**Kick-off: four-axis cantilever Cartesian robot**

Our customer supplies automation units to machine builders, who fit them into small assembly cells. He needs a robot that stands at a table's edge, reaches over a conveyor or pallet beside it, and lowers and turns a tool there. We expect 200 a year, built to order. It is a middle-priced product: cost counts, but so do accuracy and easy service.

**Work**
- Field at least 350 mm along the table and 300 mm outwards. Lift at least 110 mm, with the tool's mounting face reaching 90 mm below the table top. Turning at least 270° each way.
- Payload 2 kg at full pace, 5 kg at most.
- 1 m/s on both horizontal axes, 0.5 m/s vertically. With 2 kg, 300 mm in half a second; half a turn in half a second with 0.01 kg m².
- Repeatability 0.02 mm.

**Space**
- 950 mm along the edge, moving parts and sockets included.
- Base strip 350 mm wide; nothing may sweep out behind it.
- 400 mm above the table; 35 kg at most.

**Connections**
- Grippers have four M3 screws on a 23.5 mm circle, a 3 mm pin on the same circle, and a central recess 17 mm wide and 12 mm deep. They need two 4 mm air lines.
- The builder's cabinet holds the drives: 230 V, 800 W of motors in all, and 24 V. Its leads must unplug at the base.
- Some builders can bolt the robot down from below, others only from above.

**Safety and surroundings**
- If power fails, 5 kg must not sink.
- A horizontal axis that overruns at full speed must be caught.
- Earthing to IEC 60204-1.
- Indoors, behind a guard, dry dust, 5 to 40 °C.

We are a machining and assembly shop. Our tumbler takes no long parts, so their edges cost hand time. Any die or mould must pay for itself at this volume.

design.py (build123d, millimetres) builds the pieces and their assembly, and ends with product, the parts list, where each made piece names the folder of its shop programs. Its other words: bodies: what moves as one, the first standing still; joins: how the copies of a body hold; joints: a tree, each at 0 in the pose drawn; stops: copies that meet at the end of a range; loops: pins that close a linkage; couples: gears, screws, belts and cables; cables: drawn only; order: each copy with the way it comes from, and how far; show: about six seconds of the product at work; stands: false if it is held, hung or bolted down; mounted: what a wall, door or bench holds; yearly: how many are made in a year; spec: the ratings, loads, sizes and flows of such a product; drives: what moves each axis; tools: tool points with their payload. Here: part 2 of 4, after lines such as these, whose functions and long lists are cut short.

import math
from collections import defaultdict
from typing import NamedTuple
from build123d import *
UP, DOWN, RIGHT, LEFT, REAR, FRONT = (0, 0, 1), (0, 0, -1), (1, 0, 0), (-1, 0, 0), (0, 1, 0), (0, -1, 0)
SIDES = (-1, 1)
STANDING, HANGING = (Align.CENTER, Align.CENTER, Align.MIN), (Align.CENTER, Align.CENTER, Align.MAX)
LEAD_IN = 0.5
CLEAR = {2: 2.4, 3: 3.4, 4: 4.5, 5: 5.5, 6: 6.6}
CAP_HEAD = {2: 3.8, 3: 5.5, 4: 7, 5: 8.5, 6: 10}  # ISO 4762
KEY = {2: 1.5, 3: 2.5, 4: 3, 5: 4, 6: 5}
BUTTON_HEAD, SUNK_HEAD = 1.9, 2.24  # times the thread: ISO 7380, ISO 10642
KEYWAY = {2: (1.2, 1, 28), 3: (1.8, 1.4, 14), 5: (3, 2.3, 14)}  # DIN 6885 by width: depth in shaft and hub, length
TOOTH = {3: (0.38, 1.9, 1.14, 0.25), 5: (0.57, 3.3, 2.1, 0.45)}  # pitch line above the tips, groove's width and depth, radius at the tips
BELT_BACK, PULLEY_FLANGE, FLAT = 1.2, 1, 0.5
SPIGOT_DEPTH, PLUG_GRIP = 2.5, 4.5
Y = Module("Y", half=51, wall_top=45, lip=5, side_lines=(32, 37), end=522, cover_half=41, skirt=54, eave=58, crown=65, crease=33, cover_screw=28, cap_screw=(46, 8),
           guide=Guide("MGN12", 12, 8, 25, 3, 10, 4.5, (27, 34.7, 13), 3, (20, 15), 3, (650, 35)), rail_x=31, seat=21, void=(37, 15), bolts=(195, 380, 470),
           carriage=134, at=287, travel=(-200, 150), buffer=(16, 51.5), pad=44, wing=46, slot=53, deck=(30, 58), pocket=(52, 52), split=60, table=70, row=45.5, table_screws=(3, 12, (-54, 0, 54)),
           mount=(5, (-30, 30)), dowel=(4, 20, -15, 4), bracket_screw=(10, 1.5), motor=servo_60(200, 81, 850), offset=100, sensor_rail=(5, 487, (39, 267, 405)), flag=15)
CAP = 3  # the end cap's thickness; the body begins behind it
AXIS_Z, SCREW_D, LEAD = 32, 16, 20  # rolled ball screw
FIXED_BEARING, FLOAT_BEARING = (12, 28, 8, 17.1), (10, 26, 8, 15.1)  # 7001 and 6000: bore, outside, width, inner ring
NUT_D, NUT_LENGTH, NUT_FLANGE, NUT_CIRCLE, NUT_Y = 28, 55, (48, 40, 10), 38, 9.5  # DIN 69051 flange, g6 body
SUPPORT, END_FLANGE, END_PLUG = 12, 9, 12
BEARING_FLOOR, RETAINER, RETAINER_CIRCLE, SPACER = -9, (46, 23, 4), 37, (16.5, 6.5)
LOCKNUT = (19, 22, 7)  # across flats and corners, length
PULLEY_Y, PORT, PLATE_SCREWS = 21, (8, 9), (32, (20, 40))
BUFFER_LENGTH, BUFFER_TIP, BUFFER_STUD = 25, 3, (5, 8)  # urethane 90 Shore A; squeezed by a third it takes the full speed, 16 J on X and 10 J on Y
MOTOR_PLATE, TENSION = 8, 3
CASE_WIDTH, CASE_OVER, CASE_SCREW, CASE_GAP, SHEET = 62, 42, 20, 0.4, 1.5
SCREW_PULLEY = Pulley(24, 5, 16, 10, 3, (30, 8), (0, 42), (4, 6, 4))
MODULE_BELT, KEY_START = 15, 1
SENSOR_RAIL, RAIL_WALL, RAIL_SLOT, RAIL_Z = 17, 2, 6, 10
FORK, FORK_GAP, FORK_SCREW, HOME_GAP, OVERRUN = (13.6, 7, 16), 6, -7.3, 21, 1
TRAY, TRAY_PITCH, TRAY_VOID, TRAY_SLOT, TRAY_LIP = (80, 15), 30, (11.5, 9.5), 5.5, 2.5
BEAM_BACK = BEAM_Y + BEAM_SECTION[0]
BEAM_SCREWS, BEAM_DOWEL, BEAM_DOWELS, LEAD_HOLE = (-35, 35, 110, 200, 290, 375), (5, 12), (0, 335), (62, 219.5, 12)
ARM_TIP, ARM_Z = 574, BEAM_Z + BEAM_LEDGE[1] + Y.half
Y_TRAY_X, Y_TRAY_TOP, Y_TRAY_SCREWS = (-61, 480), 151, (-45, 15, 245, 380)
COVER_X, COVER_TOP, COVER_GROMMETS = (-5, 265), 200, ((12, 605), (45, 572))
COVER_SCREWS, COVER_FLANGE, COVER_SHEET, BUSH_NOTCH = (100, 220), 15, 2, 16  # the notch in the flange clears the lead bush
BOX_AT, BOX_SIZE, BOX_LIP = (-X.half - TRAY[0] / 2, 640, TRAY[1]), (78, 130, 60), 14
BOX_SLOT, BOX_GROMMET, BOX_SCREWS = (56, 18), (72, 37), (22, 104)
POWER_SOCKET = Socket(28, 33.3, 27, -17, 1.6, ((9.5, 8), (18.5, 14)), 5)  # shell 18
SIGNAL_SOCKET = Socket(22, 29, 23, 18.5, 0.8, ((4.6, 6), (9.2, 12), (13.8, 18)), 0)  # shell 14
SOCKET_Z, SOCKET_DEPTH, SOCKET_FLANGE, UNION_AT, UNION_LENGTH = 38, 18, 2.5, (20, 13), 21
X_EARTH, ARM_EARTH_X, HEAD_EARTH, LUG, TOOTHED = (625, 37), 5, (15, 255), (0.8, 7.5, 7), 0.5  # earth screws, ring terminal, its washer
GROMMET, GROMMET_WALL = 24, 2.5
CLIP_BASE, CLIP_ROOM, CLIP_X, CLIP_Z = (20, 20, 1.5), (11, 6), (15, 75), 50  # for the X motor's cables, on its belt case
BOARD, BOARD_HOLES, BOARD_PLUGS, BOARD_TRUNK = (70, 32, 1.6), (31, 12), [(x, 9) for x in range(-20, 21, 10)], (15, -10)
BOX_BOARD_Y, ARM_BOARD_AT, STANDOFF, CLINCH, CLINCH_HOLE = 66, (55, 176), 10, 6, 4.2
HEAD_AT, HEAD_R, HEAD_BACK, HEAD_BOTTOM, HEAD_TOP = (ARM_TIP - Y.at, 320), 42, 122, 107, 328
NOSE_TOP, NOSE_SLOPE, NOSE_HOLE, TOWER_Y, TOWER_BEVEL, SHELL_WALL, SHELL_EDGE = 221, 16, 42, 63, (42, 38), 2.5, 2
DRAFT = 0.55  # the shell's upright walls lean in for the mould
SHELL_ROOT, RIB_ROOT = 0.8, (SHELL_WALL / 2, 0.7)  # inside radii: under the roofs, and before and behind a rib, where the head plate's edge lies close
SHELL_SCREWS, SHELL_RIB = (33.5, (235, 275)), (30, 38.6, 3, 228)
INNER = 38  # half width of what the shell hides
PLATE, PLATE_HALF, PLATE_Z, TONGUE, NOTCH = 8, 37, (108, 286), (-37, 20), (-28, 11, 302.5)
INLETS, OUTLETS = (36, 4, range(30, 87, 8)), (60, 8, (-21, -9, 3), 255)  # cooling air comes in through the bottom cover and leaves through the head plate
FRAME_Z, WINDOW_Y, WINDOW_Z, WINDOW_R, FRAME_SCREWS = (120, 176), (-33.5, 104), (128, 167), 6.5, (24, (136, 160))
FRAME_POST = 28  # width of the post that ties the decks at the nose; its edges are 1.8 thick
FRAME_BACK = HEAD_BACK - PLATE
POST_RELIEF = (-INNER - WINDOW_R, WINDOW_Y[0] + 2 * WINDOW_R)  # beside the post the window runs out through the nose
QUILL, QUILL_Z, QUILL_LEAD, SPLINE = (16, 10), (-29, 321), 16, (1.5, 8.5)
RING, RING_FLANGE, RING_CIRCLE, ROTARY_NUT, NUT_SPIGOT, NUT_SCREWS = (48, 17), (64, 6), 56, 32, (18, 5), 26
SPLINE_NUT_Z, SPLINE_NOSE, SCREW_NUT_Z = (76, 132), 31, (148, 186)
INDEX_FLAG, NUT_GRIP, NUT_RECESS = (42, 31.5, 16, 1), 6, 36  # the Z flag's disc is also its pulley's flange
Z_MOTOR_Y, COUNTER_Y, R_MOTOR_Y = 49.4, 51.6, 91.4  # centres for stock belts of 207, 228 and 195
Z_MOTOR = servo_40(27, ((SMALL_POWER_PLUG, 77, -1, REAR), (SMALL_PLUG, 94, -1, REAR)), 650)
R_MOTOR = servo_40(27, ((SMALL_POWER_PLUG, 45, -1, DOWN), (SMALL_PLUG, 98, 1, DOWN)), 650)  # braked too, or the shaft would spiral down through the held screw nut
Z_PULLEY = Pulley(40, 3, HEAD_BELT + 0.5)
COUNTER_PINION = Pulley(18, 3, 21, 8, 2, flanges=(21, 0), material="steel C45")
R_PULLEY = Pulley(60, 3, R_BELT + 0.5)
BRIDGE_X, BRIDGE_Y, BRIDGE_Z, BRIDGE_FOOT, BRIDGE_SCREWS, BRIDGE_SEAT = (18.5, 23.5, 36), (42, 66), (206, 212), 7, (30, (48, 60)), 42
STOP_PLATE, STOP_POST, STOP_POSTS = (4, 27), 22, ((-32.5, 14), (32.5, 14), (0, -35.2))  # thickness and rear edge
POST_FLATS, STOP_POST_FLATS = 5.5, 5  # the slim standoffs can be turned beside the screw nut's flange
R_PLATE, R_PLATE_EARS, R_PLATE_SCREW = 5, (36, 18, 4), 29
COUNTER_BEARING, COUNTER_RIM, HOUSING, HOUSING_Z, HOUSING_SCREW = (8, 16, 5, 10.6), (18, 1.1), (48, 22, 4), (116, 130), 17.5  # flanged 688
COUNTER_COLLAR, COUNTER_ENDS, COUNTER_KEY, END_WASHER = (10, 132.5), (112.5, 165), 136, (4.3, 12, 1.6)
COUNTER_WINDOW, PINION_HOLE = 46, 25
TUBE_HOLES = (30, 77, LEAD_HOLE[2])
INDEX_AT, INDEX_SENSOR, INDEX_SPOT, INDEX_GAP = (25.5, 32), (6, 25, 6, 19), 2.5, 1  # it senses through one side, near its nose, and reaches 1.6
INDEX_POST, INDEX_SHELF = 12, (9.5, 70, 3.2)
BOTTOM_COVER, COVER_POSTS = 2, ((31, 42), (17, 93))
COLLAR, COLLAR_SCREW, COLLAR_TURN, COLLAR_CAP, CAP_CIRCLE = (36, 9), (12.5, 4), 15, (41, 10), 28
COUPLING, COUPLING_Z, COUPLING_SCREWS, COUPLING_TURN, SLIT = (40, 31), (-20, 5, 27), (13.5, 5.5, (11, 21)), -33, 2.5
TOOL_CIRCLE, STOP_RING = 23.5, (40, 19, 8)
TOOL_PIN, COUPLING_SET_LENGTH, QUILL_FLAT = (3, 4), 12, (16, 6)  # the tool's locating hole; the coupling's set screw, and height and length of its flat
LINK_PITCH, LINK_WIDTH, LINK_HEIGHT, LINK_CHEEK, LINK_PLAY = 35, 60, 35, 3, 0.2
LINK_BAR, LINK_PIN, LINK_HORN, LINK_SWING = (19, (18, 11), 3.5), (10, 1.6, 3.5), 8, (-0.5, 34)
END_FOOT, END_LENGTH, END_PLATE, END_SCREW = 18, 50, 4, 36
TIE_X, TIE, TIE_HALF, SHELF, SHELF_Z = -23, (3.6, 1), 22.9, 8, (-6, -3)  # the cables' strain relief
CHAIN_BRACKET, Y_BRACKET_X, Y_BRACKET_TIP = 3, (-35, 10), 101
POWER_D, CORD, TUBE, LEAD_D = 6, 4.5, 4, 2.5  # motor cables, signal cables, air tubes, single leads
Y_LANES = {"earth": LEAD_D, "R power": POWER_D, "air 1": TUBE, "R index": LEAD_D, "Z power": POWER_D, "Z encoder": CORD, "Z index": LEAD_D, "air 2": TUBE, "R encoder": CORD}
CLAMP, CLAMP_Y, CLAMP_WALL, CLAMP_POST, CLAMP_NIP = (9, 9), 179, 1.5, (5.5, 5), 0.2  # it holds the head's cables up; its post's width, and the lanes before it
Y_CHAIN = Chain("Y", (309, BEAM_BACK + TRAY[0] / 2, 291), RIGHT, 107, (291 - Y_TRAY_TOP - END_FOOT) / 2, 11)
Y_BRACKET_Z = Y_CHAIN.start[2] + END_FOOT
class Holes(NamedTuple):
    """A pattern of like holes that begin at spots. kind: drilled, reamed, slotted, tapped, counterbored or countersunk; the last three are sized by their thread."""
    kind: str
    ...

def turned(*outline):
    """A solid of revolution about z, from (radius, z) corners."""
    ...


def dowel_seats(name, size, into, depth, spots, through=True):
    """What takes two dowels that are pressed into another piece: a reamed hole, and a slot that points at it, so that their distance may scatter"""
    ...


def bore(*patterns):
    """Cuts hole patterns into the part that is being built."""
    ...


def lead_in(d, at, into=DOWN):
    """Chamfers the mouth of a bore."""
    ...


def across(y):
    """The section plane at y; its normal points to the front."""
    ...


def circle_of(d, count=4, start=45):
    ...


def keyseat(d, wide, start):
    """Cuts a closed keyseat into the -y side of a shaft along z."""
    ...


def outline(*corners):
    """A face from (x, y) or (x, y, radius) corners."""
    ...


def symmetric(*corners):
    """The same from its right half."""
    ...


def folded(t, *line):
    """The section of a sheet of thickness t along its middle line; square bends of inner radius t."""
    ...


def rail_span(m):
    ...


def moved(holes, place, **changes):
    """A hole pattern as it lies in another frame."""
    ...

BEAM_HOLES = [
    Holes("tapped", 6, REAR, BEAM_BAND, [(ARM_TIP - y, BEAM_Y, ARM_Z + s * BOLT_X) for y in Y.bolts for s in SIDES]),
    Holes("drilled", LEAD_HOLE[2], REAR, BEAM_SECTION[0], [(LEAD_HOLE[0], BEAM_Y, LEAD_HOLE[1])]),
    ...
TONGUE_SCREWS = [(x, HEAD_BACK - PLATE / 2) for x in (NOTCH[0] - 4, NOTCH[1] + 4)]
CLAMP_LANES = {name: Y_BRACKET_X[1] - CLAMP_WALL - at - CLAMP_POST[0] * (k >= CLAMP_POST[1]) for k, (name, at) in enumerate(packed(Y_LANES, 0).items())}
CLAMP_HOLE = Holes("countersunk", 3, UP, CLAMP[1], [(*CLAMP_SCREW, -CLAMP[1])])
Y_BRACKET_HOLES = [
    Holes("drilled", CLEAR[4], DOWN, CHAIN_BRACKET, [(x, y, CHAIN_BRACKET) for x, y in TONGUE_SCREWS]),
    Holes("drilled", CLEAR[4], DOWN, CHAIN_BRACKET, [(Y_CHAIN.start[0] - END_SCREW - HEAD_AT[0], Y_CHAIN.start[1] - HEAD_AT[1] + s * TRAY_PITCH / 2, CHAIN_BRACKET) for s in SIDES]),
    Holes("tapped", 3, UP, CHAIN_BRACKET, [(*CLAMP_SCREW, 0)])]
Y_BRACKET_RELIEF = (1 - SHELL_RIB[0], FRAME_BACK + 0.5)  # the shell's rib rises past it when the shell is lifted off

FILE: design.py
def make_y_chain_bracket():
    (left, right), rear, (x, y) = Y_BRACKET_X, Y_CHAIN.start[1] + LINK_WIDTH / 2 - HEAD_AT[1], Y_BRACKET_RELIEF
    with BuildPart() as part:
        extrude(outline((x, Y_BRACKET_TIP, 1), (TONGUE[1], Y_BRACKET_TIP, 1), (TONGUE[1], HEAD_BACK + 1, 1), (right, HEAD_BACK + 4, 2), (right, rear, 2), (left, rear, 2),
                        (left, HEAD_BACK + 4, 2), (TONGUE[0], HEAD_BACK + 1, 1), (TONGUE[0], y, 1), (x, y, 0.5)), CHAIN_BRACKET)
        bore(*Y_BRACKET_HOLES)
    return part.part


def make_cable_clamp():
    """Presses the head's cables against the chain bracket's underside, behind the Y motor's plugs"""
    (left, right), (long, high) = Y_BRACKET_X, CLAMP
    with BuildPart() as part:
        with BuildSketch(across(CLAMP_Y)):
            add(outline((left, 0), (left, -high, 1), (right, -high, 1), (right, 0)))
            for name, x in CLAMP_LANES.items():
                with Locations((x, 0)):
                    Rectangle(Y_LANES[name], 2 * (Y_LANES[name] - CLAMP_NIP), mode=Mode.SUBTRACT)
        extrude(amount=long / 2, both=True)
        bore(CLAMP_HOLE)
    return part.part


CABLE_COVER_REAR = BEAM_BACK + TRAY[0] + COVER_SHEET
CABLE_COVER_LINE = [(BEAM_BACK + COVER_SHEET / 2, COVER_TOP + COVER_FLANGE), (BEAM_BACK + COVER_SHEET / 2, COVER_TOP - COVER_SHEET / 2),
                    (CABLE_COVER_REAR - COVER_SHEET / 2, COVER_TOP - COVER_SHEET / 2), (CABLE_COVER_REAR - COVER_SHEET / 2, Y_TRAY_TOP - TRAY[1] - 2)]
CABLE_COVER_HOLES = [Holes("drilled", 5, FRONT, COVER_SHEET, [(x, CABLE_COVER_REAR, Y_TRAY_TOP - TRAY[1] / 2) for x in COVER_SCREWS]),
                     Holes("drilled", GROMMET, DOWN, COVER_SHEET, [(x, y, COVER_TOP) for x, y in COVER_GROMMETS]),
                     Holes("drilled", 3.8, FRONT, COVER_SHEET, [(x, y + COVER_SHEET, z) for x, y, z in BEAM_HOLES[6].spots])]


def make_cable_cover():
    """Roofs the cables and the sensor board behind the beam"""
    with BuildPart() as part:
        extrude(Plane.YZ.offset(COVER_X[0]) * folded(COVER_SHEET, *CABLE_COVER_LINE), COVER_X[1] - COVER_X[0], dir=RIGHT)
        with Locations(Plane((LEAD_HOLE[0], BEAM_BACK, LEAD_HOLE[1]), z_dir=REAR)):
            Cylinder(BUSH_NOTCH / 2, COVER_SHEET, align=STANDING, mode=Mode.SUBTRACT)
        bore(*CABLE_COVER_HOLES)
    return part.part


BOX_HALF = BOX_SIZE[0] / 2 - 2 * SHEET
BOX_FRONT = [(BOX_LIP, BOX_SIZE[2] - SHEET / 2), (SHEET / 2, BOX_SIZE[2] - SHEET / 2), (SHEET / 2, SHEET / 2)]
BOX_LINE = BOX_FRONT + [(BOX_SIZE[1] - y, z) for y, z in BOX_FRONT[::-1]]
SOCKETS = (POWER_SOCKET, SIGNAL_SOCKET)
SOCKET_SEATS = [Holes("drilled", socket.body + 0.4, FRONT, SHEET, [(socket.x, BOX_SIZE[1], SOCKET_Z)]) for socket in SOCKETS]
LID_SPOTS = [(s * 24, y) for s in SIDES for y in (BOX_LIP - 5, BOX_SIZE[1] - BOX_LIP + 5)]
BOX_HOLES = {
    "tray": Holes("drilled", CLEAR[4], DOWN, SHEET, [(s * TRAY_PITCH / 2, y, SHEET) for s in SIDES for y in BOX_SCREWS]),
    "board": Holes("drilled", CLINCH_HOLE, UP, SHEET, [(s * BOARD_HOLES[1], BOX_BOARD_Y + e * BOARD_HOLES[0], 0) for s in SIDES for e in SIDES]),
    "power": SOCKET_SEATS[0], "signal": SOCKET_SEATS[1],
    "unions": Holes("drilled", 10.4, FRONT, SHEET, [(s * UNION_AT[0], BOX_SIZE[1], UNION_AT[1]) for s in SIDES]),
    "socket screws": Holes("drilled", CLINCH_HOLE, FRONT, SHEET, [(c.x + s * c.holes / 2, BOX_SIZE[1], SOCKET_Z + e * c.holes / 2) for c in SOCKETS for s in SIDES for e in SIDES]),
    "earth": Holes("drilled", CLEAR[4], FRONT, SHEET, [(0, BOX_SIZE[1], UNION_AT[1])]),
    "lid": Holes("drilled", CLINCH_HOLE, DOWN, SHEET, [(x, y, BOX_SIZE[2]) for x, y in LID_SPOTS])}


def make_wiring_box():
    """Where the cabinet's leads plug in"""
    with BuildPart() as part:
        extrude(Plane.YZ * folded(SHEET, *BOX_LINE), BOX_HALF, both=True)
        with BuildSketch(across(SHEET)):
            with Locations((0, END_FOOT)):
                SlotOverall(*BOX_SLOT)
        extrude(amount=SHEET, mode=Mode.SUBTRACT)
        bore(*BOX_HOLES.values())
    return part.part


LID_LINE = [(s * (BOX_SIZE[0] - SHEET) / 2, z) for s in SIDES for z in (BOX_SIZE[2] + SHEET / 2, 0.5)[::s]]
LID_HOLES = [Holes("drilled", CLEAR[3], DOWN, SHEET, [(x, y, BOX_SIZE[2] + SHEET) for x, y in LID_SPOTS]), Holes("drilled", GROMMET, LEFT, SHEET, [(BOX_SIZE[0] / 2, *BOX_GROMMET)])]


def make_box_lid():
    with BuildPart() as part:
        extrude(Plane.XZ * folded(SHEET, *LID_LINE), BOX_SIZE[1], dir=REAR)
        bore(*LID_HOLES)
    return part.part


BOARD_SCREWS = Holes("drilled", 3.2, DOWN, BOARD[2], [(s * BOARD_HOLES[0], e * BOARD_HOLES[1], BOARD[2]) for s in SIDES for e in SIDES])


def make_sensor_board():
    with BuildPart() as part:
        Box(*BOARD, align=STANDING)
        bore(BOARD_SCREWS)
    return part.part


# ================================================================ head
def nose_plan(radius, centre, back):
    with BuildSketch() as face:
        with BuildLine():
            ThreePointArc((-radius, centre), (0, centre - radius), (radius, centre))
            Polyline((radius, centre), (radius, back), (-radius, back), (-radius, centre))
        make_face()
    return face.sketch


def head_form(inset):
    """The head's outer form, or the room inside it, which is open behind."""
    slope, bevel = math.radians(NOSE_SLOPE), math.atan2(TOWER_BEVEL[1], TOWER_BEVEL[0])
    floor, back = Plane.XY.offset(HEAD_BOTTOM), HEAD_BACK + inset
    with BuildPart() as nose:
        extrude(floor * nose_plan(HEAD_R - inset, 0, back), HEAD_TOP, taper=DRAFT)
        split(bisect_by=Plane((0, 0, NOSE_TOP), z_dir=(0, -math.sin(slope), math.cos(slope))).offset(-inset), keep=Keep.BOTTOM)
        fillet(nose.faces().sort_by(Axis.Z)[-1].edges().sort_by(Axis.Y)[:-1], SHELL_ROOT if inset else SHELL_EDGE)
    with BuildPart() as form:
        extrude(floor * nose_plan(HEAD_R - inset, TOWER_Y, back), HEAD_TOP - HEAD_BOTTOM - inset, taper=DRAFT)
        split(bisect_by=Plane((0, HEAD_BACK - TOWER_BEVEL[0], HEAD_TOP), z_dir=(0, math.sin(bevel), math.cos(bevel))).offset(-inset), keep=Keep.BOTTOM)
        fillet([e for e in form.edges() if e.bounding_box().max.Z > HEAD_TOP - inset - 0.01], SHELL_ROOT if inset else SHELL_EDGE)
        add(nose.part)
    return form.part


INSERT_HOLES = Holes("drilled", 4, FRONT, 4, [(s * SHELL_SCREWS[0], FRAME_BACK, z) for s in SIDES for z in SHELL_SCREWS[1]])


def shell_ribs():
    """They lie against the head plate and take the inserts; each blends into a strip of the side wall"""
    (inner, outer, thick, foot), high = SHELL_RIB, HEAD_TOP - SHELL_RIB[3]
    with BuildPart() as strips:
        with Locations((0, FRAME_BACK, foot)):
            Box(2 * HEAD_R, 4 * thick, high, align=STANDING)
        extrude(Plane.XY.offset(HEAD_BOTTOM) * nose_plan(HEAD_R - SHELL_WALL, TOWER_Y, HEAD_BACK + SHELL_WALL), HEAD_TOP, taper=DRAFT, mode=Mode.SUBTRACT)
    with BuildPart() as ribs:
        with BuildSketch(Plane.XY.offset(foot)):
            with Locations(*[(s * (inner + outer) / 2, FRAME_BACK) for s in SIDES]):
                Rectangle(outer - inner, 2 * thick)
        extrude(amount=high, taper=-DRAFT)
        split(bisect_by=across(FRAME_BACK))
        add(strips.part)
        for y, radius in zip((FRAME_BACK - thick, FRAME_BACK), RIB_ROOT):
            fillet([e for e in ribs.edges() if e.length > high / 2 and inner < abs(e.center().X) < outer and abs(e.center().Y - y) < 1], radius)
    return ribs.part


def make_head_shell():
    form = head_form(0)
    with BuildPart() as part:
        add(form)
        add(head_form(SHELL_WALL), mode=Mode.SUBTRACT)
        with Locations((0, 0, NOSE_TOP)):
            Cylinder(NOSE_HOLE / 2, 24, mode=Mode.SUBTRACT)
        with BuildSketch(Plane.XY.offset(PLATE_Z[1])):  # the chain bracket and the cables come in here
            left, near, right, front = TONGUE[0] - 0.3, Y_BRACKET_RELIEF[0] - 0.2, TONGUE[1] + 1.5, Y_BRACKET_TIP - 5
            add(outline((near, front), (right, front), (right, HEAD_BACK), (left, HEAD_BACK), (left, FRAME_BACK), (near, FRAME_BACK)))
        extrude(amount=HEAD_TOP - PLATE_Z[1], mode=Mode.SUBTRACT)
        add(shell_ribs() & form)
        bore(INSERT_HOLES)
    return part.part


FRAME_DOWEL, FRAME_DOWELS = (4, 10), [(s * 10, sum(FRAME_SCREWS[1]) / 2) for s in SIDES]
HEAD_PLATE_HOLES = {
    "table": Holes("drilled", CLEAR[5], REAR, PLATE, [(-y, FRAME_BACK, ARM_Z + s * Y.row) for y in Y.mount[1] for s in SIDES]),
    "frame": Holes("countersunk", 5, FRONT, PLATE, [(s * FRAME_SCREWS[0], HEAD_BACK, z) for s in SIDES for z in FRAME_SCREWS[1]]),
    "shell": Holes("drilled", CLEAR[3], FRONT, PLATE, [(x, HEAD_BACK, z) for x, y, z in INSERT_HOLES.spots]),
    **dowel_seats("table dowel", Y.dowel[0], FRONT, 5, [(-Y.dowel[2], HEAD_BACK, ARM_Z + s * Y.row) for s in SIDES], False),
    **dowel_seats("frame dowel", FRAME_DOWEL[0], FRONT, PLATE, [(x, HEAD_BACK, z) for x, z in FRAME_DOWELS]),
    "earth": Holes("tapped", 4, FRONT, PLATE, [(HEAD_EARTH[0], HEAD_BACK, HEAD_EARTH[1])]),
    "bracket": Holes("tapped", 4, DOWN, 10, [(x, y, Y_BRACKET_Z) for x, y in TONGUE_SCREWS], False)}


def make_head_plate():
    low, high = PLATE_Z
    plan = outline((-PLATE_HALF, low, 1), (PLATE_HALF, low, 1), (PLATE_HALF, high, 1), (TONGUE[1], high, 5.5), (TONGUE[1], Y_BRACKET_Z, 1), (NOTCH[1], Y_BRACKET_Z, 1), (NOTCH[1], NOTCH[2], 5.5),
                   (NOTCH[0], NOTCH[2], 5.5), (NOTCH[0], Y_BRACKET_Z, 1), (TONGUE[0], Y_BRACKET_Z, 1))
    with BuildPart() as part:
        with BuildSketch(across(HEAD_BACK)):
            add(plan)
            with Locations(*[(x, OUTLETS[3]) for x in OUTLETS[2]]):
                SlotOverall(*OUTLETS[:2], rotation=90, mode=Mode.SUBTRACT)
        extrude(amount=PLATE)
        bore(*HEAD_PLATE_HOLES.values())
    return part.part


FLOOR_DECK, TOP_DECK = WINDOW_Z[0] - FRAME_Z[0], FRAME_Z[1] - WINDOW_Z[1]
INDEX_Z = SPLINE_NUT_Z[1] - INDEX_GAP - INDEX_SENSOR[2]  # the R sensor's shelf
BRIDGE_SPOTS = [(s * BRIDGE_SCREWS[0], y) for s in SIDES for y in BRIDGE_SCREWS[1]]
R_PLATE_SPOTS = [(s * R_PLATE_SCREW, R_MOTOR_Y + R_PLATE_EARS[2]) for s in SIDES]
RING_SPOTS, HOUSING_SPOTS = circle_of(RING_CIRCLE, 6, 0), [(s * HOUSING_SCREW, COUNTER_Y) for s in SIDES]
POST_SPOTS = [(s * x, y) for x, y in COVER_POSTS for s in SIDES]
FRAME_HOLES = {
    "deck": Holes("tapped", 4, DOWN, TOP_DECK, [(x, y, FRAME_Z[1]) for x, y in RING_SPOTS + BRIDGE_SPOTS + R_PLATE_SPOTS]),
    "top posts": Holes("tapped", 3, DOWN, 6, [(x, y, FRAME_Z[1]) for x, y in (*STOP_POSTS, (-INDEX_AT[0], INDEX_AT[1]))], False),
    "driver": Holes("drilled", 7, DOWN, TOP_DECK, [(*INDEX_AT, FRAME_Z[1])]),
    "floor": Holes("tapped", 4, UP, FLOOR_DECK, [(x, y, FRAME_Z[0]) for x, y in RING_SPOTS + HOUSING_SPOTS]),
    "posts": Holes("tapped", 3, UP, FLOOR_DECK, [(x, y, FRAME_Z[0]) for x, y in POST_SPOTS + [INDEX_AT]]),
    "plate": Holes("tapped", 5, FRONT, FRAME_BACK - WINDOW_Y[1] + 1, [(s * FRAME_SCREWS[0], FRAME_BACK, z) for s in SIDES for z in FRAME_SCREWS[1]]),  # clean through the window's round corners
    "dowels": Holes("reamed", FRAME_DOWEL[0], FRONT, 7, [(x, FRAME_BACK, z) for x, z in FRAME_DOWELS], False)}


def make_head_frame():
    """Two decks in one piece, so that both nut seats are bored together"""
    low, high = FRAME_Z
    with BuildPart() as part:
        extrude(Plane.XY.offset(low) * nose_plan(INNER, 0, FRAME_BACK), high - low)
        with BuildSketch(Plane.YZ):
            with Locations((sum(WINDOW_Y) / 2, sum(WINDOW_Z) / 2)):
                RectangleRounded(WINDOW_Y[1] - WINDOW_Y[0], WINDOW_Z[1] - WINDOW_Z[0], WINDOW_R)
        extrude(amount=INNER, both=True, mode=Mode.SUBTRACT)
        with BuildSketch(Plane.YZ.offset(FRAME_POST / 2), Plane.YZ.offset(-FRAME_POST / 2 - INNER)):
            with Locations((sum(POST_RELIEF) / 2, sum(WINDOW_Z) / 2)):
                RectangleRounded(POST_RELIEF[1] - POST_RELIEF[0], WINDOW_Z[1] - WINDOW_Z[0], WINDOW_R)
        extrude(amount=INNER, mode=Mode.SUBTRACT)
        with BuildSketch(Plane.YZ.offset(INNER)):
            with Locations((sum(INDEX_SHELF[:2]) / 2, INDEX_Z)):
                RectangleRounded(INDEX_SHELF[1] - INDEX_SHELF[0], 2 * INDEX_SENSOR[2], INDEX_SHELF[2], align=(Align.CENTER, Align.MIN))
        extrude(amount=INDEX_AT[0] - INDEX_SENSOR[0] / 2 - INNER, mode=Mode.SUBTRACT)
        with BuildSketch(Plane.XY.offset(low)):
            Circle(RING[0] / 2)
            with Locations(*[(s * TUBE_HOLES[0], TUBE_HOLES[1]) for s in SIDES]):
                Circle(TUBE_HOLES[2] / 2)
            with Locations((0, R_MOTOR_Y)):  # the R motor's pulley goes in from above, and air comes in from below
                Circle(PINION_HOLE / 2)
        extrude(amount=high - low, mode=Mode.SUBTRACT)
        with BuildSketch(Plane.XY.offset(high)):  # for the countershaft's end screw, and the air's way on
            with Locations((0, COUNTER_Y)):
                Circle(COUNTER_WINDOW / 2)
        extrude(amount=-TOP_DECK, mode=Mode.SUBTRACT)
        with BuildSketch(Plane.XY.offset(low)):
            with Locations((0, COUNTER_Y)):
                SlotCenterToCenter(TENSION, HOUSING[1] + 0.2, rotation=90)
        extrude(amount=FLOOR_DECK, mode=Mode.SUBTRACT)
        lead_in(RING[0], (0, 0, high))
        lead_in(RING[0], (0, 0, low), UP)
        bore(*FRAME_HOLES.values())
    return part.part


BRIDGE_HOLES = [Holes("drilled", 5.5, DOWN, BRIDGE_FOOT, [(x, y, FRAME_Z[1] + BRIDGE_FOOT) for x, y in BRIDGE_SPOTS]),  # wide, to tension the belt
                Holes("tapped", 4, DOWN, BRIDGE_Z[1] - BRIDGE_Z[0], [(x, Z_MOTOR_Y + y, BRIDGE_Z[1]) for x, y in circle_of(Z_MOTOR.circle)])]


def make_z_bridge():
    """Carries the Z motor over its pulley; its feet are low, so that a key reaches the head's own screws over them"""
    (inner, outer, toe), (front, rear), (under, top) = BRIDGE_X, BRIDGE_Y, BRIDGE_Z
    with BuildPart() as part:
        with BuildSketch(Plane.XY.offset(under)):
            with Locations((0, Z_MOTOR_Y)):
                RectangleRounded(2 * outer, BRIDGE_SEAT, 2)
                Circle(Z_MOTOR.pilot[0] / 2 + 0.05, mode=Mode.SUBTRACT)
        extrude(amount=top - under)
        with BuildSketch(Plane.XY.offset(FRAME_Z[1])):
            with Locations(*[(s * (inner + toe) / 2, (front + rear) / 2) for s in SIDES]):
                RectangleRounded(toe - inner, rear - front, 1)
        extrude(amount=under - FRAME_Z[1])
        with Locations(*[(s * (outer + toe) / 2, (front + rear) / 2, FRAME_Z[1] + BRIDGE_FOOT) for s in SIDES]):
            Box(toe - outer, rear - front, top, align=STANDING, mode=Mode.SUBTRACT)
        bore(*BRIDGE_HOLES)
    return part.part


STOP_HOLES = Holes("drilled", CLEAR[3], DOWN, STOP_PLATE[0], [(x, y, STOP_PLATE[0]) for x, y in STOP_POSTS])


def make_stop_plate():
    """Stands still over the Z pulley, and carries the ring that the top collar lands on"""
    with BuildPart() as part:
        with BuildSketch() as face:
            add(nose_plan(INNER, 0, STOP_PLATE[1]))
            fillet(face.vertices().group_by(Axis.Y)[-1], 3)
            Circle(STOP_RING[1] / 2, mode=Mode.SUBTRACT)
        extrude(amount=STOP_PLATE[0])
        bore(STOP_HOLES)
    return part.part


R_PLATE_HOLES = Holes("tapped", 4, DOWN, R_PLATE, [(x, y, R_PLATE) for x, y in circle_of(R_MOTOR.circle)])


def make_r_motor_plate():
    (reach, wide, shift), a = R_PLATE_EARS, R_MOTOR.frame / 2 + 0.5
    with BuildPart() as part:
        with BuildSketch():
            add(symmetric((a + 2, -a, 2), (a + 2, shift - wide / 2, 2), (reach, shift - wide / 2, 2), (reach, shift + wide / 2, 2), (a + 2, shift + wide / 2, 2), (a + 2, a, 2)))
            Circle(R_MOTOR.pilot[0] / 2 + 0.15, mode=Mode.SUBTRACT)
            with Locations(*[(s * R_PLATE_SCREW, shift) for s in SIDES]):
                SlotCenterToCenter(TENSION, CLEAR[4], rotation=90, mode=Mode.SUBTRACT)
        extrude(amount=R_PLATE)
        bore(R_PLATE_HOLES)
    return part.part


def make_counter_housing():
    high = HOUSING_Z[1] - HOUSING_Z[0]
    with BuildPart() as part:
        with BuildSketch():
            RectangleRounded(HOUSING[0], HOUSING[1] + 2, 4)
            with Locations(*[(s * HOUSING_SCREW, 0) for s in SIDES]):
                SlotCenterToCenter(TENSION, CLEAR[4], rotation=90, mode=Mode.SUBTRACT)
        extrude(amount=HOUSING[2])
        Cylinder(HOUSING[1] / 2, high, align=STANDING)
        Cylinder(COUNTER_BEARING[1] / 2, high, align=STANDING, mode=Mode.SUBTRACT)
        lead_in(COUNTER_BEARING[1], (0, 0, high))
        lead_in(COUNTER_BEARING[1], (0, 0, 0), UP)
    return part.part


CLIP_6, CLIP_8 = (6, 12, 0.7), (8, 16, 1)  # DIN 6799: groove, outside, thickness
COUNTER_SEAT = (HOUSING_Z[0] - COUNTER_RIM[1], HOUSING_Z[1] + COUNTER_RIM[1])
COUNTER_END_HOLE = Holes("tapped", 4, DOWN, 11.5, [(0, 0, COUNTER_ENDS[1])], False)


def make_countershaft():
    (low, high), r, collar, (foot, seat), c = COUNTER_ENDS, COUNTER_BEARING[0] / 2 - 0.01, COUNTER_COLLAR[0] / 2, COUNTER_SEAT, LEAD_IN
    groove = foot - CLIP_6[2] - 0.05
    with BuildPart() as part:
        add(turned((0, low), (r - c, low), (r, low + c), (r, groove), (CLIP_6[0] / 2, groove), (CLIP_6[0] / 2, foot), (r, foot), (r, seat), (collar, seat),
                   (collar, COUNTER_COLLAR[1]), (r, COUNTER_COLLAR[1]), (r, high - c), (r - c, high), (0, high)))
        keyseat(COUNTER_BEARING[0], COUNTER_PINION.key, COUNTER_KEY)
        bore(COUNTER_END_HOLE)
    return part.part


def toothed(p):
    """The section of a timing pulley."""
    line, wide, deep, tip = TOOTH[p.pitch]
    with BuildSketch() as face:
        Circle(p.radius)
        with PolarLocations(p.radius - deep + wide / 2, p.teeth):
            Circle(wide / 2, mode=Mode.SUBTRACT)
        fillet([v for v in face.vertices() if abs(math.hypot(v.X, v.Y) - p.radius) < 0.001], tip)
    return face.sketch


def nut_pulley_holes(p):
    """R's screws lie in the recess that clears the screw nut, Z's in counterbores."""
    kind, size, top = ("drilled", CLEAR[3], NUT_GRIP) if p is R_PULLEY else ("counterbored", 3, p.face)
    return Holes(kind, size, DOWN, top, [(x, y, top) for x, y in circle_of(NUT_SCREWS)], sink=top - NUT_GRIP)


def nut_pulley(p):
    with BuildPart() as part:
        extrude(toothed(p), p.face)
        Cylinder(NUT_SPIGOT[0] / 2 + 0.025, p.face, align=STANDING, mode=Mode.SUBTRACT)
        if p is R_PULLEY:
            with Locations((0, 0, NUT_GRIP)):
                Cylinder(NUT_RECESS / 2, p.face, align=STANDING, mode=Mode.SUBTRACT)
        lead_in(NUT_SPIGOT[0] + 0.05, (0, 0, 0), UP)
        bore(nut_pulley_holes(p))
    return part.part


def make_z_nut_pulley():
    return nut_pulley(Z_PULLEY)


def make_r_nut_pulley():
    return nut_pulley(R_PULLEY)


def make_index_flag():
    disc, reach, wide, t = INDEX_FLAG
    with BuildPart() as part:
        with BuildSketch():
            Rectangle(reach, wide, align=(Align.MIN, Align.CENTER))
            Circle(reach, mode=Mode.INTERSECT)
            Circle(disc / 2)
            Circle(NUT_SPIGOT[0] / 2 + 0.15, mode=Mode.SUBTRACT)
            with Locations(*circle_of(NUT_SCREWS)):
                Circle(CLEAR[3] / 2, mode=Mode.SUBTRACT)
        extrude(amount=t)
    return part.part


BOTTOM_HOLES = [Holes("drilled", CLEAR[3], UP, BOTTOM_COVER, [(x, y, 0) for x, y in POST_SPOTS]),
                Holes("drilled", 10.4, UP, BOTTOM_COVER, [(s * TUBE_HOLES[0], TUBE_HOLES[1], 0) for s in SIDES]),
                Holes("drilled", SPLINE_NOSE + 2, UP, BOTTOM_COVER, [(0, 0, 0)])]


def make_bottom_cover():
    with BuildPart() as part:
        with BuildSketch():
            add(nose_plan(INNER, 0, FRAME_BACK - 0.5))
            with Locations(*[(0, y) for y in INLETS[2]]):
                SlotOverall(*INLETS[:2], mode=Mode.SUBTRACT)
        extrude(amount=BOTTOM_COVER)
        bore(*BOTTOM_HOLES)
    return part.part


def clamp_holes(thread, radius, x, seat, heights):
    """Screws across a slit that lies along +x: counterbored on the front side, tapped on the other."""
    return [Holes("counterbored", thread, REAR, radius, [(x, -radius, z) for z in heights], sink=radius - seat), Holes("tapped", thread, REAR, radius, [(x, 0, z) for z in heights])]


def slit(radius, low, high):
    with Locations((0, 0, low)):
        Box(radius, SLIT, high - low, align=(Align.MIN, Align.CENTER, Align.MIN), mode=Mode.SUBTRACT)


COLLAR_HOLES = [*clamp_holes(3, COLLAR[0] / 2, *COLLAR_SCREW, [COLLAR[1] / 2]), Holes("tapped", 2, DOWN, 5.5, [(x, y, COLLAR[1]) for x, y in circle_of(CAP_CIRCLE, 4, 0)[1:]], False)]
CAP_HOLES = Holes("counterbored", 2, DOWN, COLLAR_CAP[1], [(x, y, COLLAR_CAP[1]) for x, y, z in COLLAR_HOLES[2].spots], sink=2.5)
COUPLING_HOLES = clamp_holes(4, COUPLING[0] / 2, *COUPLING_SCREWS)
TOOL_HOLES = Holes("tapped", 3, UP, 7, [(x, y, COUPLING_Z[0]) for x, y in circle_of(TOOL_CIRCLE)], False)  # for the tool
TOOL_PIN_HOLE = Holes("reamed", TOOL_PIN[0], UP, TOOL_PIN[1], [(-TOOL_CIRCLE / 2, 0, COUPLING_Z[0])], False)
COUPLING_SET = Holes("tapped", 5, RIGHT, COUPLING_SET_LENGTH + 1, [(-COUPLING[0] / 2, 0, QUILL_FLAT[0])], sink=(COUPLING[0] - QUILL[0]) / 2 + FLAT - COUPLING_SET_LENGTH)

def sleeve(inner, outer, high):
    c = LEAD_IN
    return turned((inner + c, 0), (outer - c, 0), (outer, c), (outer, high - c), (outer - c, high), (inner + c, high), (inner, high - c), (inner, c))


def make_top_collar():
    with BuildPart() as part:
        add(sleeve(QUILL[0] / 2, COLLAR[0] / 2, COLLAR[1]))
        slit(COLLAR[0] / 2, 0, COLLAR[1])
        bore(*COLLAR_HOLES)
    return part.part


def make_collar_cap():
    """A nut on the quill's top end: it backs the collar, so that the stop can't slip. Three screws into the clamped collar lock it."""
    with BuildPart() as part:
        add(sleeve(QUILL[0] / 2, COLLAR_CAP[0] / 2, COLLAR_CAP[1]))
        bore(CAP_HOLES)
    return part.part


def make_tool_coupling():
    """Its 16 H7 bore clamps on the shaft's h7 end; a set screw in a closed flat fixes its angle and keeps it from dropping."""
    (low, step, high), inner, wide, narrow, c = COUPLING_Z, QUILL[0] / 2, COUPLING[0] / 2, COUPLING[1] / 2, LEAD_IN
    with BuildPart() as part:
        add(turned((inner + c, low), (narrow - c, low), (narrow, low + c), (narrow, step), (wide - c, step), (wide, step + c), (wide, high - c), (wide - c, high), (inner + c, high), (inner, high - c), (inner, low + c)))
        slit(wide, low, high)
        bore(*COUPLING_HOLES, COUPLING_SET, TOOL_HOLES, TOOL_PIN_HOLE)
    return part.part


def make_stop_ring():
    with BuildPart() as part:
        with BuildSketch():
            Circle(STOP_RING[0] / 2)
            Circle(STOP_RING[1] / 2, mode=Mode.SUBTRACT)
        extrude(amount=STOP_RING[2])
    return part.part


# ================================================================ bought units
def hexagon(flats, z, high, mode=Mode.ADD):
    with BuildSketch(Plane.XY.offset(z)) as face:
        RegularPolygon(flats / 2, 6, major_radius=False)
    extrude(face.sketch, high, mode=mode)


def make_screw(head, d, length):
    r, tip = d / 2, 0.1 * d
    crown = {"Cap": [(r, 0), (CAP_HEAD[d] / 2, 0), (CAP_HEAD[d] / 2, 0.9 * d), (0.45 * CAP_HEAD[d], d), (0, d)],
             "Button": [(r, 0), (BUTTON_HEAD * r, 0), (BUTTON_HEAD * r, 0.08 * d), (1.7 * r, 0.22 * d), (0.8 * r, 0.55 * d), (0, 0.55 * d)],
             "Countersunk": [(r, r - SUNK_HEAD * r), (SUNK_HEAD * r, 0), (0, 0)], "Set": [(r, 0), (0, 0)]}[head]
    with BuildPart() as part:
        add(turned((0, -length), (r - tip, -length), (r, tip - length), *crown))
        hexagon(KEY[d] * {"Cap": 1, "Set": 0.62}.get(head, 0.8), crown[-1][1], -0.45 * d, Mode.SUBTRACT)
    return part.part


def make_nut(d, flats, high):
    with BuildPart() as part:
        hexagon(flats, 0, high)
        Cylinder(d / 2, high, align=STANDING, mode=Mode.SUBTRACT)
    return part.part


def make_insert_nut(d, flats, metal, high):
    with BuildPart() as part:
        add(make_nut(d, flats, metal))
        add(make_ring(d, flats - 0.5, metal, high))
    return part.part


LOCKNUT_HOLE = Holes("tapped", 3, REAR, 5, [(0, -LOCKNUT[0] / 2, LOCKNUT[2] / 2)], sink=(LOCKNUT[0] - FIXED_BEARING[0]) / 2 - 3)


def make_locknut():
    flats, corners, long = LOCKNUT
    with BuildPart() as part:
        add(make_ring(FIXED_BEARING[0], corners, 0, long))
        Box(flats, flats, long, align=STANDING, mode=Mode.INTERSECT)
        bore(LOCKNUT_HOLE)
    return part.part


def make_clinch_nut():
    return turned((1.5, -0.9), (CLINCH_HOLE / 2, -0.9), (CLINCH_HOLE / 2, 0), (3.15, 0), (3.15, 1.5), (1.5, 1.5))


def make_key(wide):
    """From the keyseat's floor toward -y."""
    long = KEYWAY[wide][2]
    with BuildPart() as part:
        with BuildSketch(Plane.XZ):
            with Locations((0, long / 2)):
                SlotOverall(long, wide, rotation=90)
        extrude(amount=wide)
    return part.part


def make_ring_terminal():
    t, reach, barrel = LUG
    with BuildPart() as part:
        add(make_ring(4.3, 8, 0, t))
        with Locations(((reach + 3) / 2, 0, 0)):
            Box(reach - 3, 3, t, align=STANDING)
        with Locations((reach, 0, 0)):
            Cylinder(1.75, barrel, align=STANDING)
    return part.part


def make_ring(inner, outer, low, high):
    return turned((inner / 2, low), (outer / 2, low), (outer / 2, high), (inner / 2, high))


def make_dowel(d, length):
    r, c = (d + 0.01) / 2, LEAD_IN  # m6, in H7 holes
    return turned((0, 0), (r - c, 0), (r, c), (r, length - c), (r - c, length), (0, length))


def make_clip(groove, outside, t):
    with BuildPart() as part:
        add(make_ring(groove, outside, 0, t))
        Box(outside, 0.85 * groove, t, align=(Align.MIN, Align.CENTER, Align.MIN), mode=Mode.SUBTRACT)
    return part.part


def make_post(length, flats=POST_FLATS):
    """A hexagon standoff M3, its stud toward -z."""
    with BuildPart() as part:
        hexagon(flats, 0, length)
        Cylinder(1.5, 5, align=HANGING)
        with Locations((0, 0, length)):
            Cylinder(1.5, 7, align=HANGING, mode=Mode.SUBTRACT)
    return part.part


def make_inner_ring(size):
    inner, outer, wide, race = size[0] / 2, size[1] / 2, size[2], size[3] / 2
    return turned((inner, 0), (race, 0), (race, 0.3 * wide), (race - 0.5, wide / 2), (race, 0.7 * wide), (race, wide), (inner, wide))


def make_outer_ring(size, rim=None):
    outer, wide, race, shield = size[1] / 2, size[2], size[3] / 2 + 0.05, 0.3
    foot = [(rim[0] / 2, 0), (rim[0] / 2, rim[1]), (outer, rim[1])] if rim else [(outer, 0)]
    return turned((race, shield), (outer - 1.5, shield), (outer - 1.5, 0), *foot, (outer, wide), (outer - 1.5, wide), (outer - 1.5, wide - shield), (race, wide - shield), (race, 0.7 * wide), (race - 0.5, wide / 2), (race, 0.3 * wide))


def rail_section(g, play):
    a, waist = g.width / 2 + play, 0.68 * g.height
    return symmetric((a, -play), (a, waist - 1.2), (a - 1, waist), (a, waist + 1.2), (a, g.height + play))


def rail_holes(m):
    return Holes("counterbored", m.guide.screw, DOWN, m.guide.height, [(0, y, m.guide.height) for y in rail_span(m)[2]], sink=m.guide.sink)


def make_rail(m):
    start, stop, places = rail_span(m)
    with BuildPart() as part:
        extrude(across(stop) * rail_section(m.guide, 0), stop - start)
        bore(rail_holes(m))
    return part.part


def guide_block_holes(g):
    return Holes("tapped", g.screw, DOWN, g.thread + 0.8, [(s * g.holes[0] / 2, e * g.holes[1] / 2, g.block[2]) for s in SIDES for e in SIDES], False)


def make_guide_block(g):
    wide, long, top = g.block
    with BuildPart() as part:
        with Locations((0, 0, g.gap)):
            Box(wide, 0.68 * long, top - g.gap, align=STANDING)
            Box(wide - 1, long, top - g.gap - 0.6, align=STANDING)  # end caps with wipers
        extrude(Plane.XZ * rail_section(g, 0.04), long, both=True, mode=Mode.SUBTRACT)
        bore(guide_block_holes(g))
    return part.part


LOCKNUT_Y = BEARING_FLOOR + 2 * FIXED_BEARING[2] + SPACER[1]
FLOAT_Y = CAP + SUPPORT - FLOAT_BEARING[2]


def make_ball_screw(m):
    """Along z, with the ends that its maker grinds, m5 under the floating bearing; the ball track is left plain"""
    r, free, fixed, end, c = SCREW_D / 2, (FLOAT_BEARING[0] + 0.01) / 2, FIXED_BEARING[0] / 2, SCREW_PULLEY.bore / 2, LEAD_IN
    seat, groove, step, tip = CAP + SUPPORT, FLOAT_Y - CLIP_8[2] - 0.05, m.end + PULLEY_Y, m.end + PULLEY_Y + 23
    with BuildPart() as part:
        add(turned((0, CAP + 1), (free - c, CAP + 1), (free, CAP + 1 + c), (free, groove), (CLIP_8[0] / 2, groove), (CLIP_8[0] / 2, FLOAT_Y), (free, FLOAT_Y), (free, seat), (r - 1, seat), (r, seat + 1),
                   (r, m.end + BEARING_FLOOR), (fixed, m.end + BEARING_FLOOR), (fixed, step - c), (fixed - c, step), (end, step), (end, tip - c), (end - c, tip), (0, tip)))
        keyseat(SCREW_PULLEY.bore, SCREW_PULLEY.key, step + KEY_START)
    return part.part


BALL_NUT_HOLES = Holes("drilled", CLEAR[5], DOWN, NUT_FLANGE[2], [(x, y, NUT_FLANGE[2]) for x, y in circle_of(NUT_CIRCLE)])


def make_ball_nut():
    with BuildPart() as part:
        with BuildSketch():
            Circle(NUT_FLANGE[0] / 2)
            Rectangle(NUT_FLANGE[0], NUT_FLANGE[1], mode=Mode.INTERSECT)
        extrude(amount=NUT_FLANGE[2])
        Cylinder(NUT_D / 2 - 0.01, NUT_LENGTH - NUT_FLANGE[2], align=HANGING)
        Cylinder(SCREW_D / 2 + 0.05, 2 * NUT_LENGTH, mode=Mode.SUBTRACT)
        bore(BALL_NUT_HOLES)
    return part.part


def make_bumper(m):
    r, (stud, long) = m.buffer[0] / 2, BUFFER_STUD
    return turned((0, -long), (stud / 2, -long), (stud / 2, 0), (r, 0), (r, BUFFER_LENGTH - BUFFER_TIP), (r - BUFFER_TIP, BUFFER_LENGTH), (0, BUFFER_LENGTH))


def plug_places(motor):
    """Each plug's frame on its motor: z out of the motor, y along its lead."""
    places = []
    for plug, depth, side, way in motor.plugs:
        out = Vector(side, 0, 0)
        places.append(Plane((side * motor.frame / 2, plug.shift, -depth), x_dir=Vector(way).cross(out), z_dir=out).location)
    return places


def plug_holes(plug):
    return Holes("counterbored", 2, DOWN, plug.size[2], [(0, y, plug.size[2]) for y in plug.screws], sink=plug.size[2] - PLUG_GRIP)


def make_plug(plug):
    wide, long, high = plug.size
    with BuildPart() as part:
        extrude(Plane.XZ * symmetric((wide / 2, 0), (wide / 2, high - plug.bevel), (wide / 2 - plug.bevel, high)), long / 2, both=True)
        with Locations((0, plug.spigot[2], 0)):
            Box(*plug.spigot[:2], SPIGOT_DEPTH, align=HANGING)
        bore(plug_holes(plug))
    return part.part


def motor_span(motor, section):
    start = sum(motor.lengths[:section])
    return start, start + motor.lengths[section]


def motor_plug_holes(motor, section):
    start, stop = motor_span(motor, section)
    return [moved(Holes("tapped", 2, DOWN, 4.3, [(0, y, 0) for y in plug.screws], False), place) for (plug, depth, *_), place in zip(motor.plugs, plug_places(motor)) if start < depth < stop]


def flange_holes(motor):
    return Holes("drilled", CLEAR[motor.screw], UP, motor.flange, [(x, y, -motor.flange) for x, y in circle_of(motor.circle)])


def rotor_form(motor, play):
    r, core, tail, length = motor.shaft[0] / 2 + play, 0.22 * motor.frame + 4 * play, 4 + play, motor.lengths[0]
    end = -sum(motor.lengths) + 2 - play
    return turned((0, end), (tail, end), (tail, 12 - length - play), (core, 12 - length - play), (core, play - 12), (r, play - 12), (r, motor.shaft[1] - LEAD_IN), (r - LEAD_IN, motor.shaft[1]), (0, motor.shaft[1]))


def make_motor_case(motor, section):
    """Section 0 is the stator with its flange, 1 the brake, 2 the encoder's cap."""
    (start, stop), a = motor_span(motor, section), motor.frame / 2
    b = a - motor.notch
    with BuildPart() as part:
        extrude(Plane.XY.offset(-stop) * symmetric((b, -a, 1), (b, -b, 2), (a, -b, 1), (a, b, 1), (b, b, 2), (b, a, 1)), stop - start)
        if section == 0:
            with BuildSketch():
                RectangleRounded(motor.frame, motor.frame, 2)
            extrude(amount=-motor.flange)
            Cylinder(motor.pilot[0] / 2, motor.pilot[1], align=STANDING)
            bore(flange_holes(motor))
        add(rotor_form(motor, 0.05), mode=Mode.SUBTRACT)
        for (plug, *_), place in zip(motor.plugs, plug_places(motor)):
            with Locations(place * Pos(0, plug.spigot[2], 0)):
                Box(*(v + 0.2 for v in (*plug.spigot[:2], SPIGOT_DEPTH)), align=HANGING, mode=Mode.SUBTRACT)
        bore(*motor_plug_holes(motor, section))
    return part.part


def make_rotor(motor):
    with BuildPart() as part:
        add(rotor_form(motor, 0))
        keyseat(motor.shaft[0], *motor.key)
    return part.part


def set_screw_hole(p):
    """The screw bears on the key."""
    reach, seat = p.hub[0] / 2, p.bore / 2 + p.key - KEYWAY[p.key][0]
    return Holes("tapped", p.screw[0], REAR, reach - p.bore / 2, [(0, -reach, p.screw[2])], sink=reach - seat - p.screw[1])


def make_pulley(p):
    with BuildPart() as part:
        extrude(Plane.XY.offset(p.start) * toothed(p), p.face)
        if p.hub[0]:
            Cylinder(p.hub[0] / 2, p.start, align=STANDING)
        for d, z in zip(p.flanges, (p.hub[1], p.start + p.face)):
            if d:
                with Locations((0, 0, z)):
                    Cylinder(d / 2, PULLEY_FLANGE, align=STANDING)
        Cylinder(p.bore / 2, p.length, align=STANDING, mode=Mode.SUBTRACT)
        Box(p.key, p.bore / 2 + KEYWAY[p.key][1], p.length, align=(Align.CENTER, Align.MAX, Align.MIN), mode=Mode.SUBTRACT)
        if p.screw:
            bore(set_screw_hole(p))
    return part.part


def make_belt(first, second, centres, wide):
    """The belt's back, round a pulley at the origin and one on +x; its teeth are left off"""
    lean = (first.radius - second.radius) / centres
    with BuildPart() as part:
        for back, mode in ((BELT_BACK, Mode.ADD), (0, Mode.SUBTRACT)):
            a, b, rise = first.radius + back, second.radius + back, math.sqrt(1 - lean ** 2)
            p, q = [(a * lean, s * a * rise) for s in SIDES], [(centres + b * lean, s * b * rise) for s in SIDES]
            with BuildSketch():
                with BuildLine():
                    ThreePointArc(p[1], (-a, 0), p[0])
                    Line(p[0], q[0])
                    ThreePointArc(q[0], (centres + b, 0), q[1])
                    Line(q[1], p[1])
                make_face()
            extrude(amount=wide, dir=UP, mode=mode)
    return part.part


FORK_HOLE = Holes("drilled", 3.2, DOWN, 3, [(0, FORK_SCREW, 3)])


def make_fork_sensor():
    wide, long, high = FORK
    with BuildPart() as part:
        Box(wide, long, high, align=STANDING)
        with Locations((0, 0, 4.5)):
            Box(FORK_GAP, long, high, align=STANDING, mode=Mode.SUBTRACT)
        with Locations((0, FORK_SCREW + 0.3, 0)):
            Box(wide, 7, 3, align=STANDING)
        with Locations((0, long / 2 + 2.7, 0)):  # its plug
            Box(10, 5.4, 7, align=STANDING)
        Box(RAIL_SLOT - 0.4, long, 1.5, align=HANGING)  # a key in the rail's slot
        bore(FORK_HOLE)
    return part.part


def make_slot_nut(thread, size):
    with BuildPart() as part:
        Box(*size, align=HANGING)
        Cylinder(thread / 2, size[2], align=HANGING, mode=Mode.SUBTRACT)
    return part.part


INDEX_HOLE = Holes("drilled", 3.2, DOWN, INDEX_SENSOR[2], [(0, 0, INDEX_SENSOR[2])])


def make_index_sensor():
    wide, long, high, nose = INDEX_SENSOR
    with BuildPart() as part:
        with Locations((0, long / 2 - nose, 0)):
            Box(wide, long, high, align=STANDING)
        with Locations((0, INDEX_SPOT - nose, high)):  # its sensing face
            Cylinder(INDEX_SPOT - 0.5, 0.1, align=HANGING, mode=Mode.SUBTRACT)
        bore(INDEX_HOLE)
    return part.part


def spline_tracks(radius, low, high, mode):
    with Locations(*[(s * SPLINE[1], 0, low) for s in SIDES]):
        Cylinder(radius, high - low, align=STANDING, mode=mode)


def make_quill():
    """The hollow screw-spline shaft, with the flat and the end thread that its maker grinds; its helical track is left plain"""
    with BuildPart() as part:
        with Locations((0, 0, QUILL_Z[0])):
            add(sleeve(QUILL[1] / 2, QUILL[0] / 2, QUILL_Z[1] - QUILL_Z[0]))
        spline_tracks(SPLINE[0], *QUILL_Z, Mode.SUBTRACT)
        with Locations(Rot(0, 0, COUPLING_TURN) * Pos(FLAT - QUILL[0] / 2, 0, QUILL_FLAT[0])):
            Box(QUILL[0], QUILL[0], QUILL_FLAT[1], align=(Align.MAX, Align.CENTER, Align.CENTER), mode=Mode.SUBTRACT)
    return part.part


def rotary_nut_holes(top):
    return Holes("tapped", 3, DOWN, 8.5, [(x, y, top) for x, y in circle_of(NUT_SCREWS)], False)


def make_rotary_nut(span, race, splined):
    (low, top), r, inner, spigot = span, ROTARY_NUT / 2, QUILL[0] / 2 + 0.04, NUT_SPIGOT[0] / 2
    nose = [(SPLINE_NOSE / 2 - 0.5, low), (SPLINE_NOSE / 2, low + 0.5), (SPLINE_NOSE / 2, race - 10), (r, race - 10)] if splined else [(r, low)]
    with BuildPart() as part:
        add(turned((inner, low), *nose, (r, race - 3), (r - 1, race), (r, race + 3), (r, top), (spigot, top), (spigot, top + NUT_SPIGOT[1]), (inner, top + NUT_SPIGOT[1])))
        if splined:
            spline_tracks(SPLINE[0] - 0.04, low, top, Mode.ADD)
        bore(rotary_nut_holes(top))
    return part.part


RING_HOLES = Holes("drilled", CLEAR[4], DOWN, RING_FLANGE[1], [(x, y, RING_FLANGE[1]) for x, y in RING_SPOTS])
RING_RACE = RING[1] / 2 - RING_FLANGE[1]


def make_nut_ring():
    """The flanged outer ring of a rotary nut's own angular-contact bearing."""
    r, outer, flange, t, low = ROTARY_NUT / 2 + 0.05, RING[0] / 2, RING_FLANGE[0] / 2, RING_FLANGE[1], RING_FLANGE[1] - RING[1]
    with BuildPart() as part:
        add(turned((r, low), (outer - LEAD_IN, low), (outer, low + LEAD_IN), (outer, 0), (flange, 0), (flange, t), (r, t), (r, 3 - RING_RACE), (r - 1, -RING_RACE), (r, -3 - RING_RACE)))
        bore(RING_HOLES)
    return part.part


def cheek(own, other):
    """A side plate: round about its own pin, hollowed for the next link at the other."""
    r, way = LINK_HEIGHT / 2, math.copysign(1, other - own)
    with BuildSketch() as face:
        with Locations((own, 0)):
            Circle(r)
        add(outline((own, -r), (other - way * LINK_HORN, -r), (other - way * (LINK_HORN - 2), r), (own, r)))
        with Locations((other, 0)):
            Circle(r + LINK_PLAY, mode=Mode.SUBTRACT)
    return face.sketch


def chain_joint(x, pin):
    """The pins on a link's inner plates, or their sockets in its outer ones."""
    inner, (d, high, hole) = LINK_WIDTH / 2 - LINK_CHEEK, LINK_PIN
    with Locations(*[Plane((x, s * (inner - LINK_PLAY), 0), z_dir=(0, s, 0)) for s in SIDES]):
        Cylinder(d / 2 + (0 if pin else 0.05), high + (0 if pin else LINK_PLAY), align=STANDING, mode=Mode.ADD if pin else Mode.SUBTRACT)
        Cylinder(hole / 2, 4 * LINK_CHEEK, mode=Mode.SUBTRACT)


def cheeks(face, start, stop):
    for s in SIDES:
        extrude(across(s * start) * face, stop - start, dir=(0, s, 0))


def make_chain_link():
    outer, r, (middle, bars, t) = LINK_WIDTH / 2, LINK_HEIGHT / 2, LINK_BAR
    step, inner = outer - LINK_CHEEK, outer - 2 * LINK_CHEEK
    socket_side, pin_side = cheek(0, LINK_PITCH), cheek(LINK_PITCH, 0)
    web = socket_side & pin_side
    with BuildPart() as part:
        cheeks(socket_side, step, outer)
        cheeks(pin_side, inner, step - LINK_PLAY)
        cheeks(web, step - LINK_PLAY, step)
        for s, bar in zip((1, -1), bars):
            with Locations((middle, 0, s * (r - t / 2))):
                Box(bar, 2 * inner, t)
        with Locations((middle, 0, r)):
            Box(11, 27, 2.4, mode=Mode.SUBTRACT)
        with Locations(*[(13, s * outer, -9) for s in SIDES]):
            Box(5, 3, 3, mode=Mode.SUBTRACT)
        chain_joint(0, False)
        chain_joint(LINK_PITCH, True)
    return part.part


END_HOLES = Holes("drilled", CLEAR[4], DOWN, END_PLATE, [(-END_SCREW, s * TRAY_PITCH / 2, END_PLATE - END_FOOT) for s in SIDES])


def make_chain_end(pin):
    """An end bracket with its foot on -z; the chain leaves toward +x."""
    outer, r, foot = LINK_WIDTH / 2, LINK_HEIGHT / 2, END_PLATE - END_FOOT
    step, inner = outer - LINK_CHEEK, outer - 2 * LINK_CHEEK
    with BuildSketch() as side:
        add(outline((-LINK_HORN, r), (-20, r), (-END_LENGTH, foot), (-END_LENGTH, -r), (-LINK_HORN, -r)))
        Circle(r + LINK_PLAY, mode=Mode.SUBTRACT)
    with BuildSketch() as eye:
        Circle(r)
        Rectangle(20, 2 * r, align=(Align.MAX, Align.CENTER))
    with BuildPart() as part:
        cheeks(side.sketch, inner, outer)
        cheeks(eye.sketch, *((inner, step - LINK_PLAY) if pin else (step, outer)))
        with Locations((-END_LENGTH, 0, -END_FOOT)):
            Box(END_LENGTH - 20, LINK_WIDTH, END_PLATE, align=(Align.MIN, Align.CENTER, Align.MIN))
        with Locations((TIE_X, 0, SHELF_Z[0])):  # the shelf that the cables are tied to
            Box(SHELF, 2 * inner, SHELF_Z[1] - SHELF_Z[0], align=STANDING)
            with GridLocations(0, inner + TIE_HALF, 1, 2):
                Box(TIE[0] + 0.4, inner - TIE_HALF, SHELF, mode=Mode.SUBTRACT)
        with Locations((TIE_X, 0, SHELF_Z[1])):
            Box(SHELF, SHELF, 3, mode=Mode.SUBTRACT)
        chain_joint(0, pin)
        bore(END_HOLES)
    return part.part


def make_cable_tie():
    """As it is drawn tight round the shelf and the cables."""
    with BuildPart() as part:
        with BuildSketch(Plane.YZ.offset(TIE_X)):
            for t, mode in ((TIE[1], Mode.ADD), (0, Mode.SUBTRACT)):
                add(symmetric((TIE_HALF + t, SHELF_Z[0] - t), (TIE_HALF + t, POWER_D / 2 + t, 1 + t), (4, 4.3 + t)), mode=mode)
        extrude(amount=TIE[0] / 2, both=True)
    return part.part


def make_cable_clip():
    """A self-adhesive base with a latching loop, drawn shut; the cables run along x."""
    (wide, high), base = CLIP_ROOM, CLIP_BASE[2]
    with BuildPart() as part:
        Box(*CLIP_BASE, align=STANDING)
        with BuildSketch(Plane.YZ):
            add(symmetric((wide / 2 + base, base), (wide / 2 + base, high + 2 * base, 2 * base)))
            add(symmetric((wide / 2, base), (wide / 2, high + base, base)), mode=Mode.SUBTRACT)
        extrude(amount=CLIP_BASE[0] / 4, both=True)
    return part.part


def make_grommet(long, wide, wall=SHEET):
    with BuildPart() as part:
        for grow, z, high, mode in ((3, -wall - 1.2, 1.2, Mode.ADD), (0, -wall, wall, Mode.ADD), (3, 0, 1.2, Mode.ADD), (-2 * GROMMET_WALL, -wall - 2, wall + 4, Mode.SUBTRACT)):
            with BuildSketch(Plane.XY.offset(z)):
                SlotOverall(long + grow, wide + grow) if long > wide else Circle((wide + grow) / 2)
            extrude(amount=high, mode=mode)
    return part.part


def make_bush(panel):
    """Its slit end has a barb that springs out behind the wall."""
    r, wall = LEAD_HOLE[2] / 2 - 0.05, -panel - 0.3
    with BuildPart() as part:
        add(turned((r - 1, wall - 2), (r - 0.3, wall - 2), (r + 0.55, wall), (r, wall), (r, 0), (r + 1, 0), (r + 1, 1), (r - 1, 1)))
        with Locations(*[Pos(0, 0, wall) * Rot(0, 0, turn) for turn in (0, 90)]):
            Box(4 * r, 1.5, 20, mode=Mode.SUBTRACT)
    return part.part


def make_socket(socket):
    r, pins = socket.body / 2, [(0, 0), *[p for circle, count in socket.rings for p in circle_of(circle, count, 0)]]
    with BuildPart() as part:
        with BuildSketch():
            RectangleRounded(socket.flange, socket.flange, 3)
        extrude(amount=SOCKET_FLANGE)
        Cylinder(r, SOCKET_DEPTH, align=HANGING)
        Cylinder(r, 16, align=STANDING)
        with Locations((0, 0, 5)):
            Cylinder(r - 1.5, 11, align=STANDING, mode=Mode.SUBTRACT)
            with Locations((0, r - 1.5, 0)):  # its key
                Box(2, 2, 11, align=STANDING)
            with Locations(*pins):
                Cylinder(socket.pin / 2, 8, align=STANDING)
            if socket.leading:
                with Locations(*pins[:socket.leading]):
                    Cylinder(socket.pin / 2, 10, align=STANDING)
        bore(Holes("drilled", 3.2, DOWN, SOCKET_FLANGE, [(s * socket.holes / 2, e * socket.holes / 2, SOCKET_FLANGE) for s in SIDES for e in SIDES]))
    return part.part
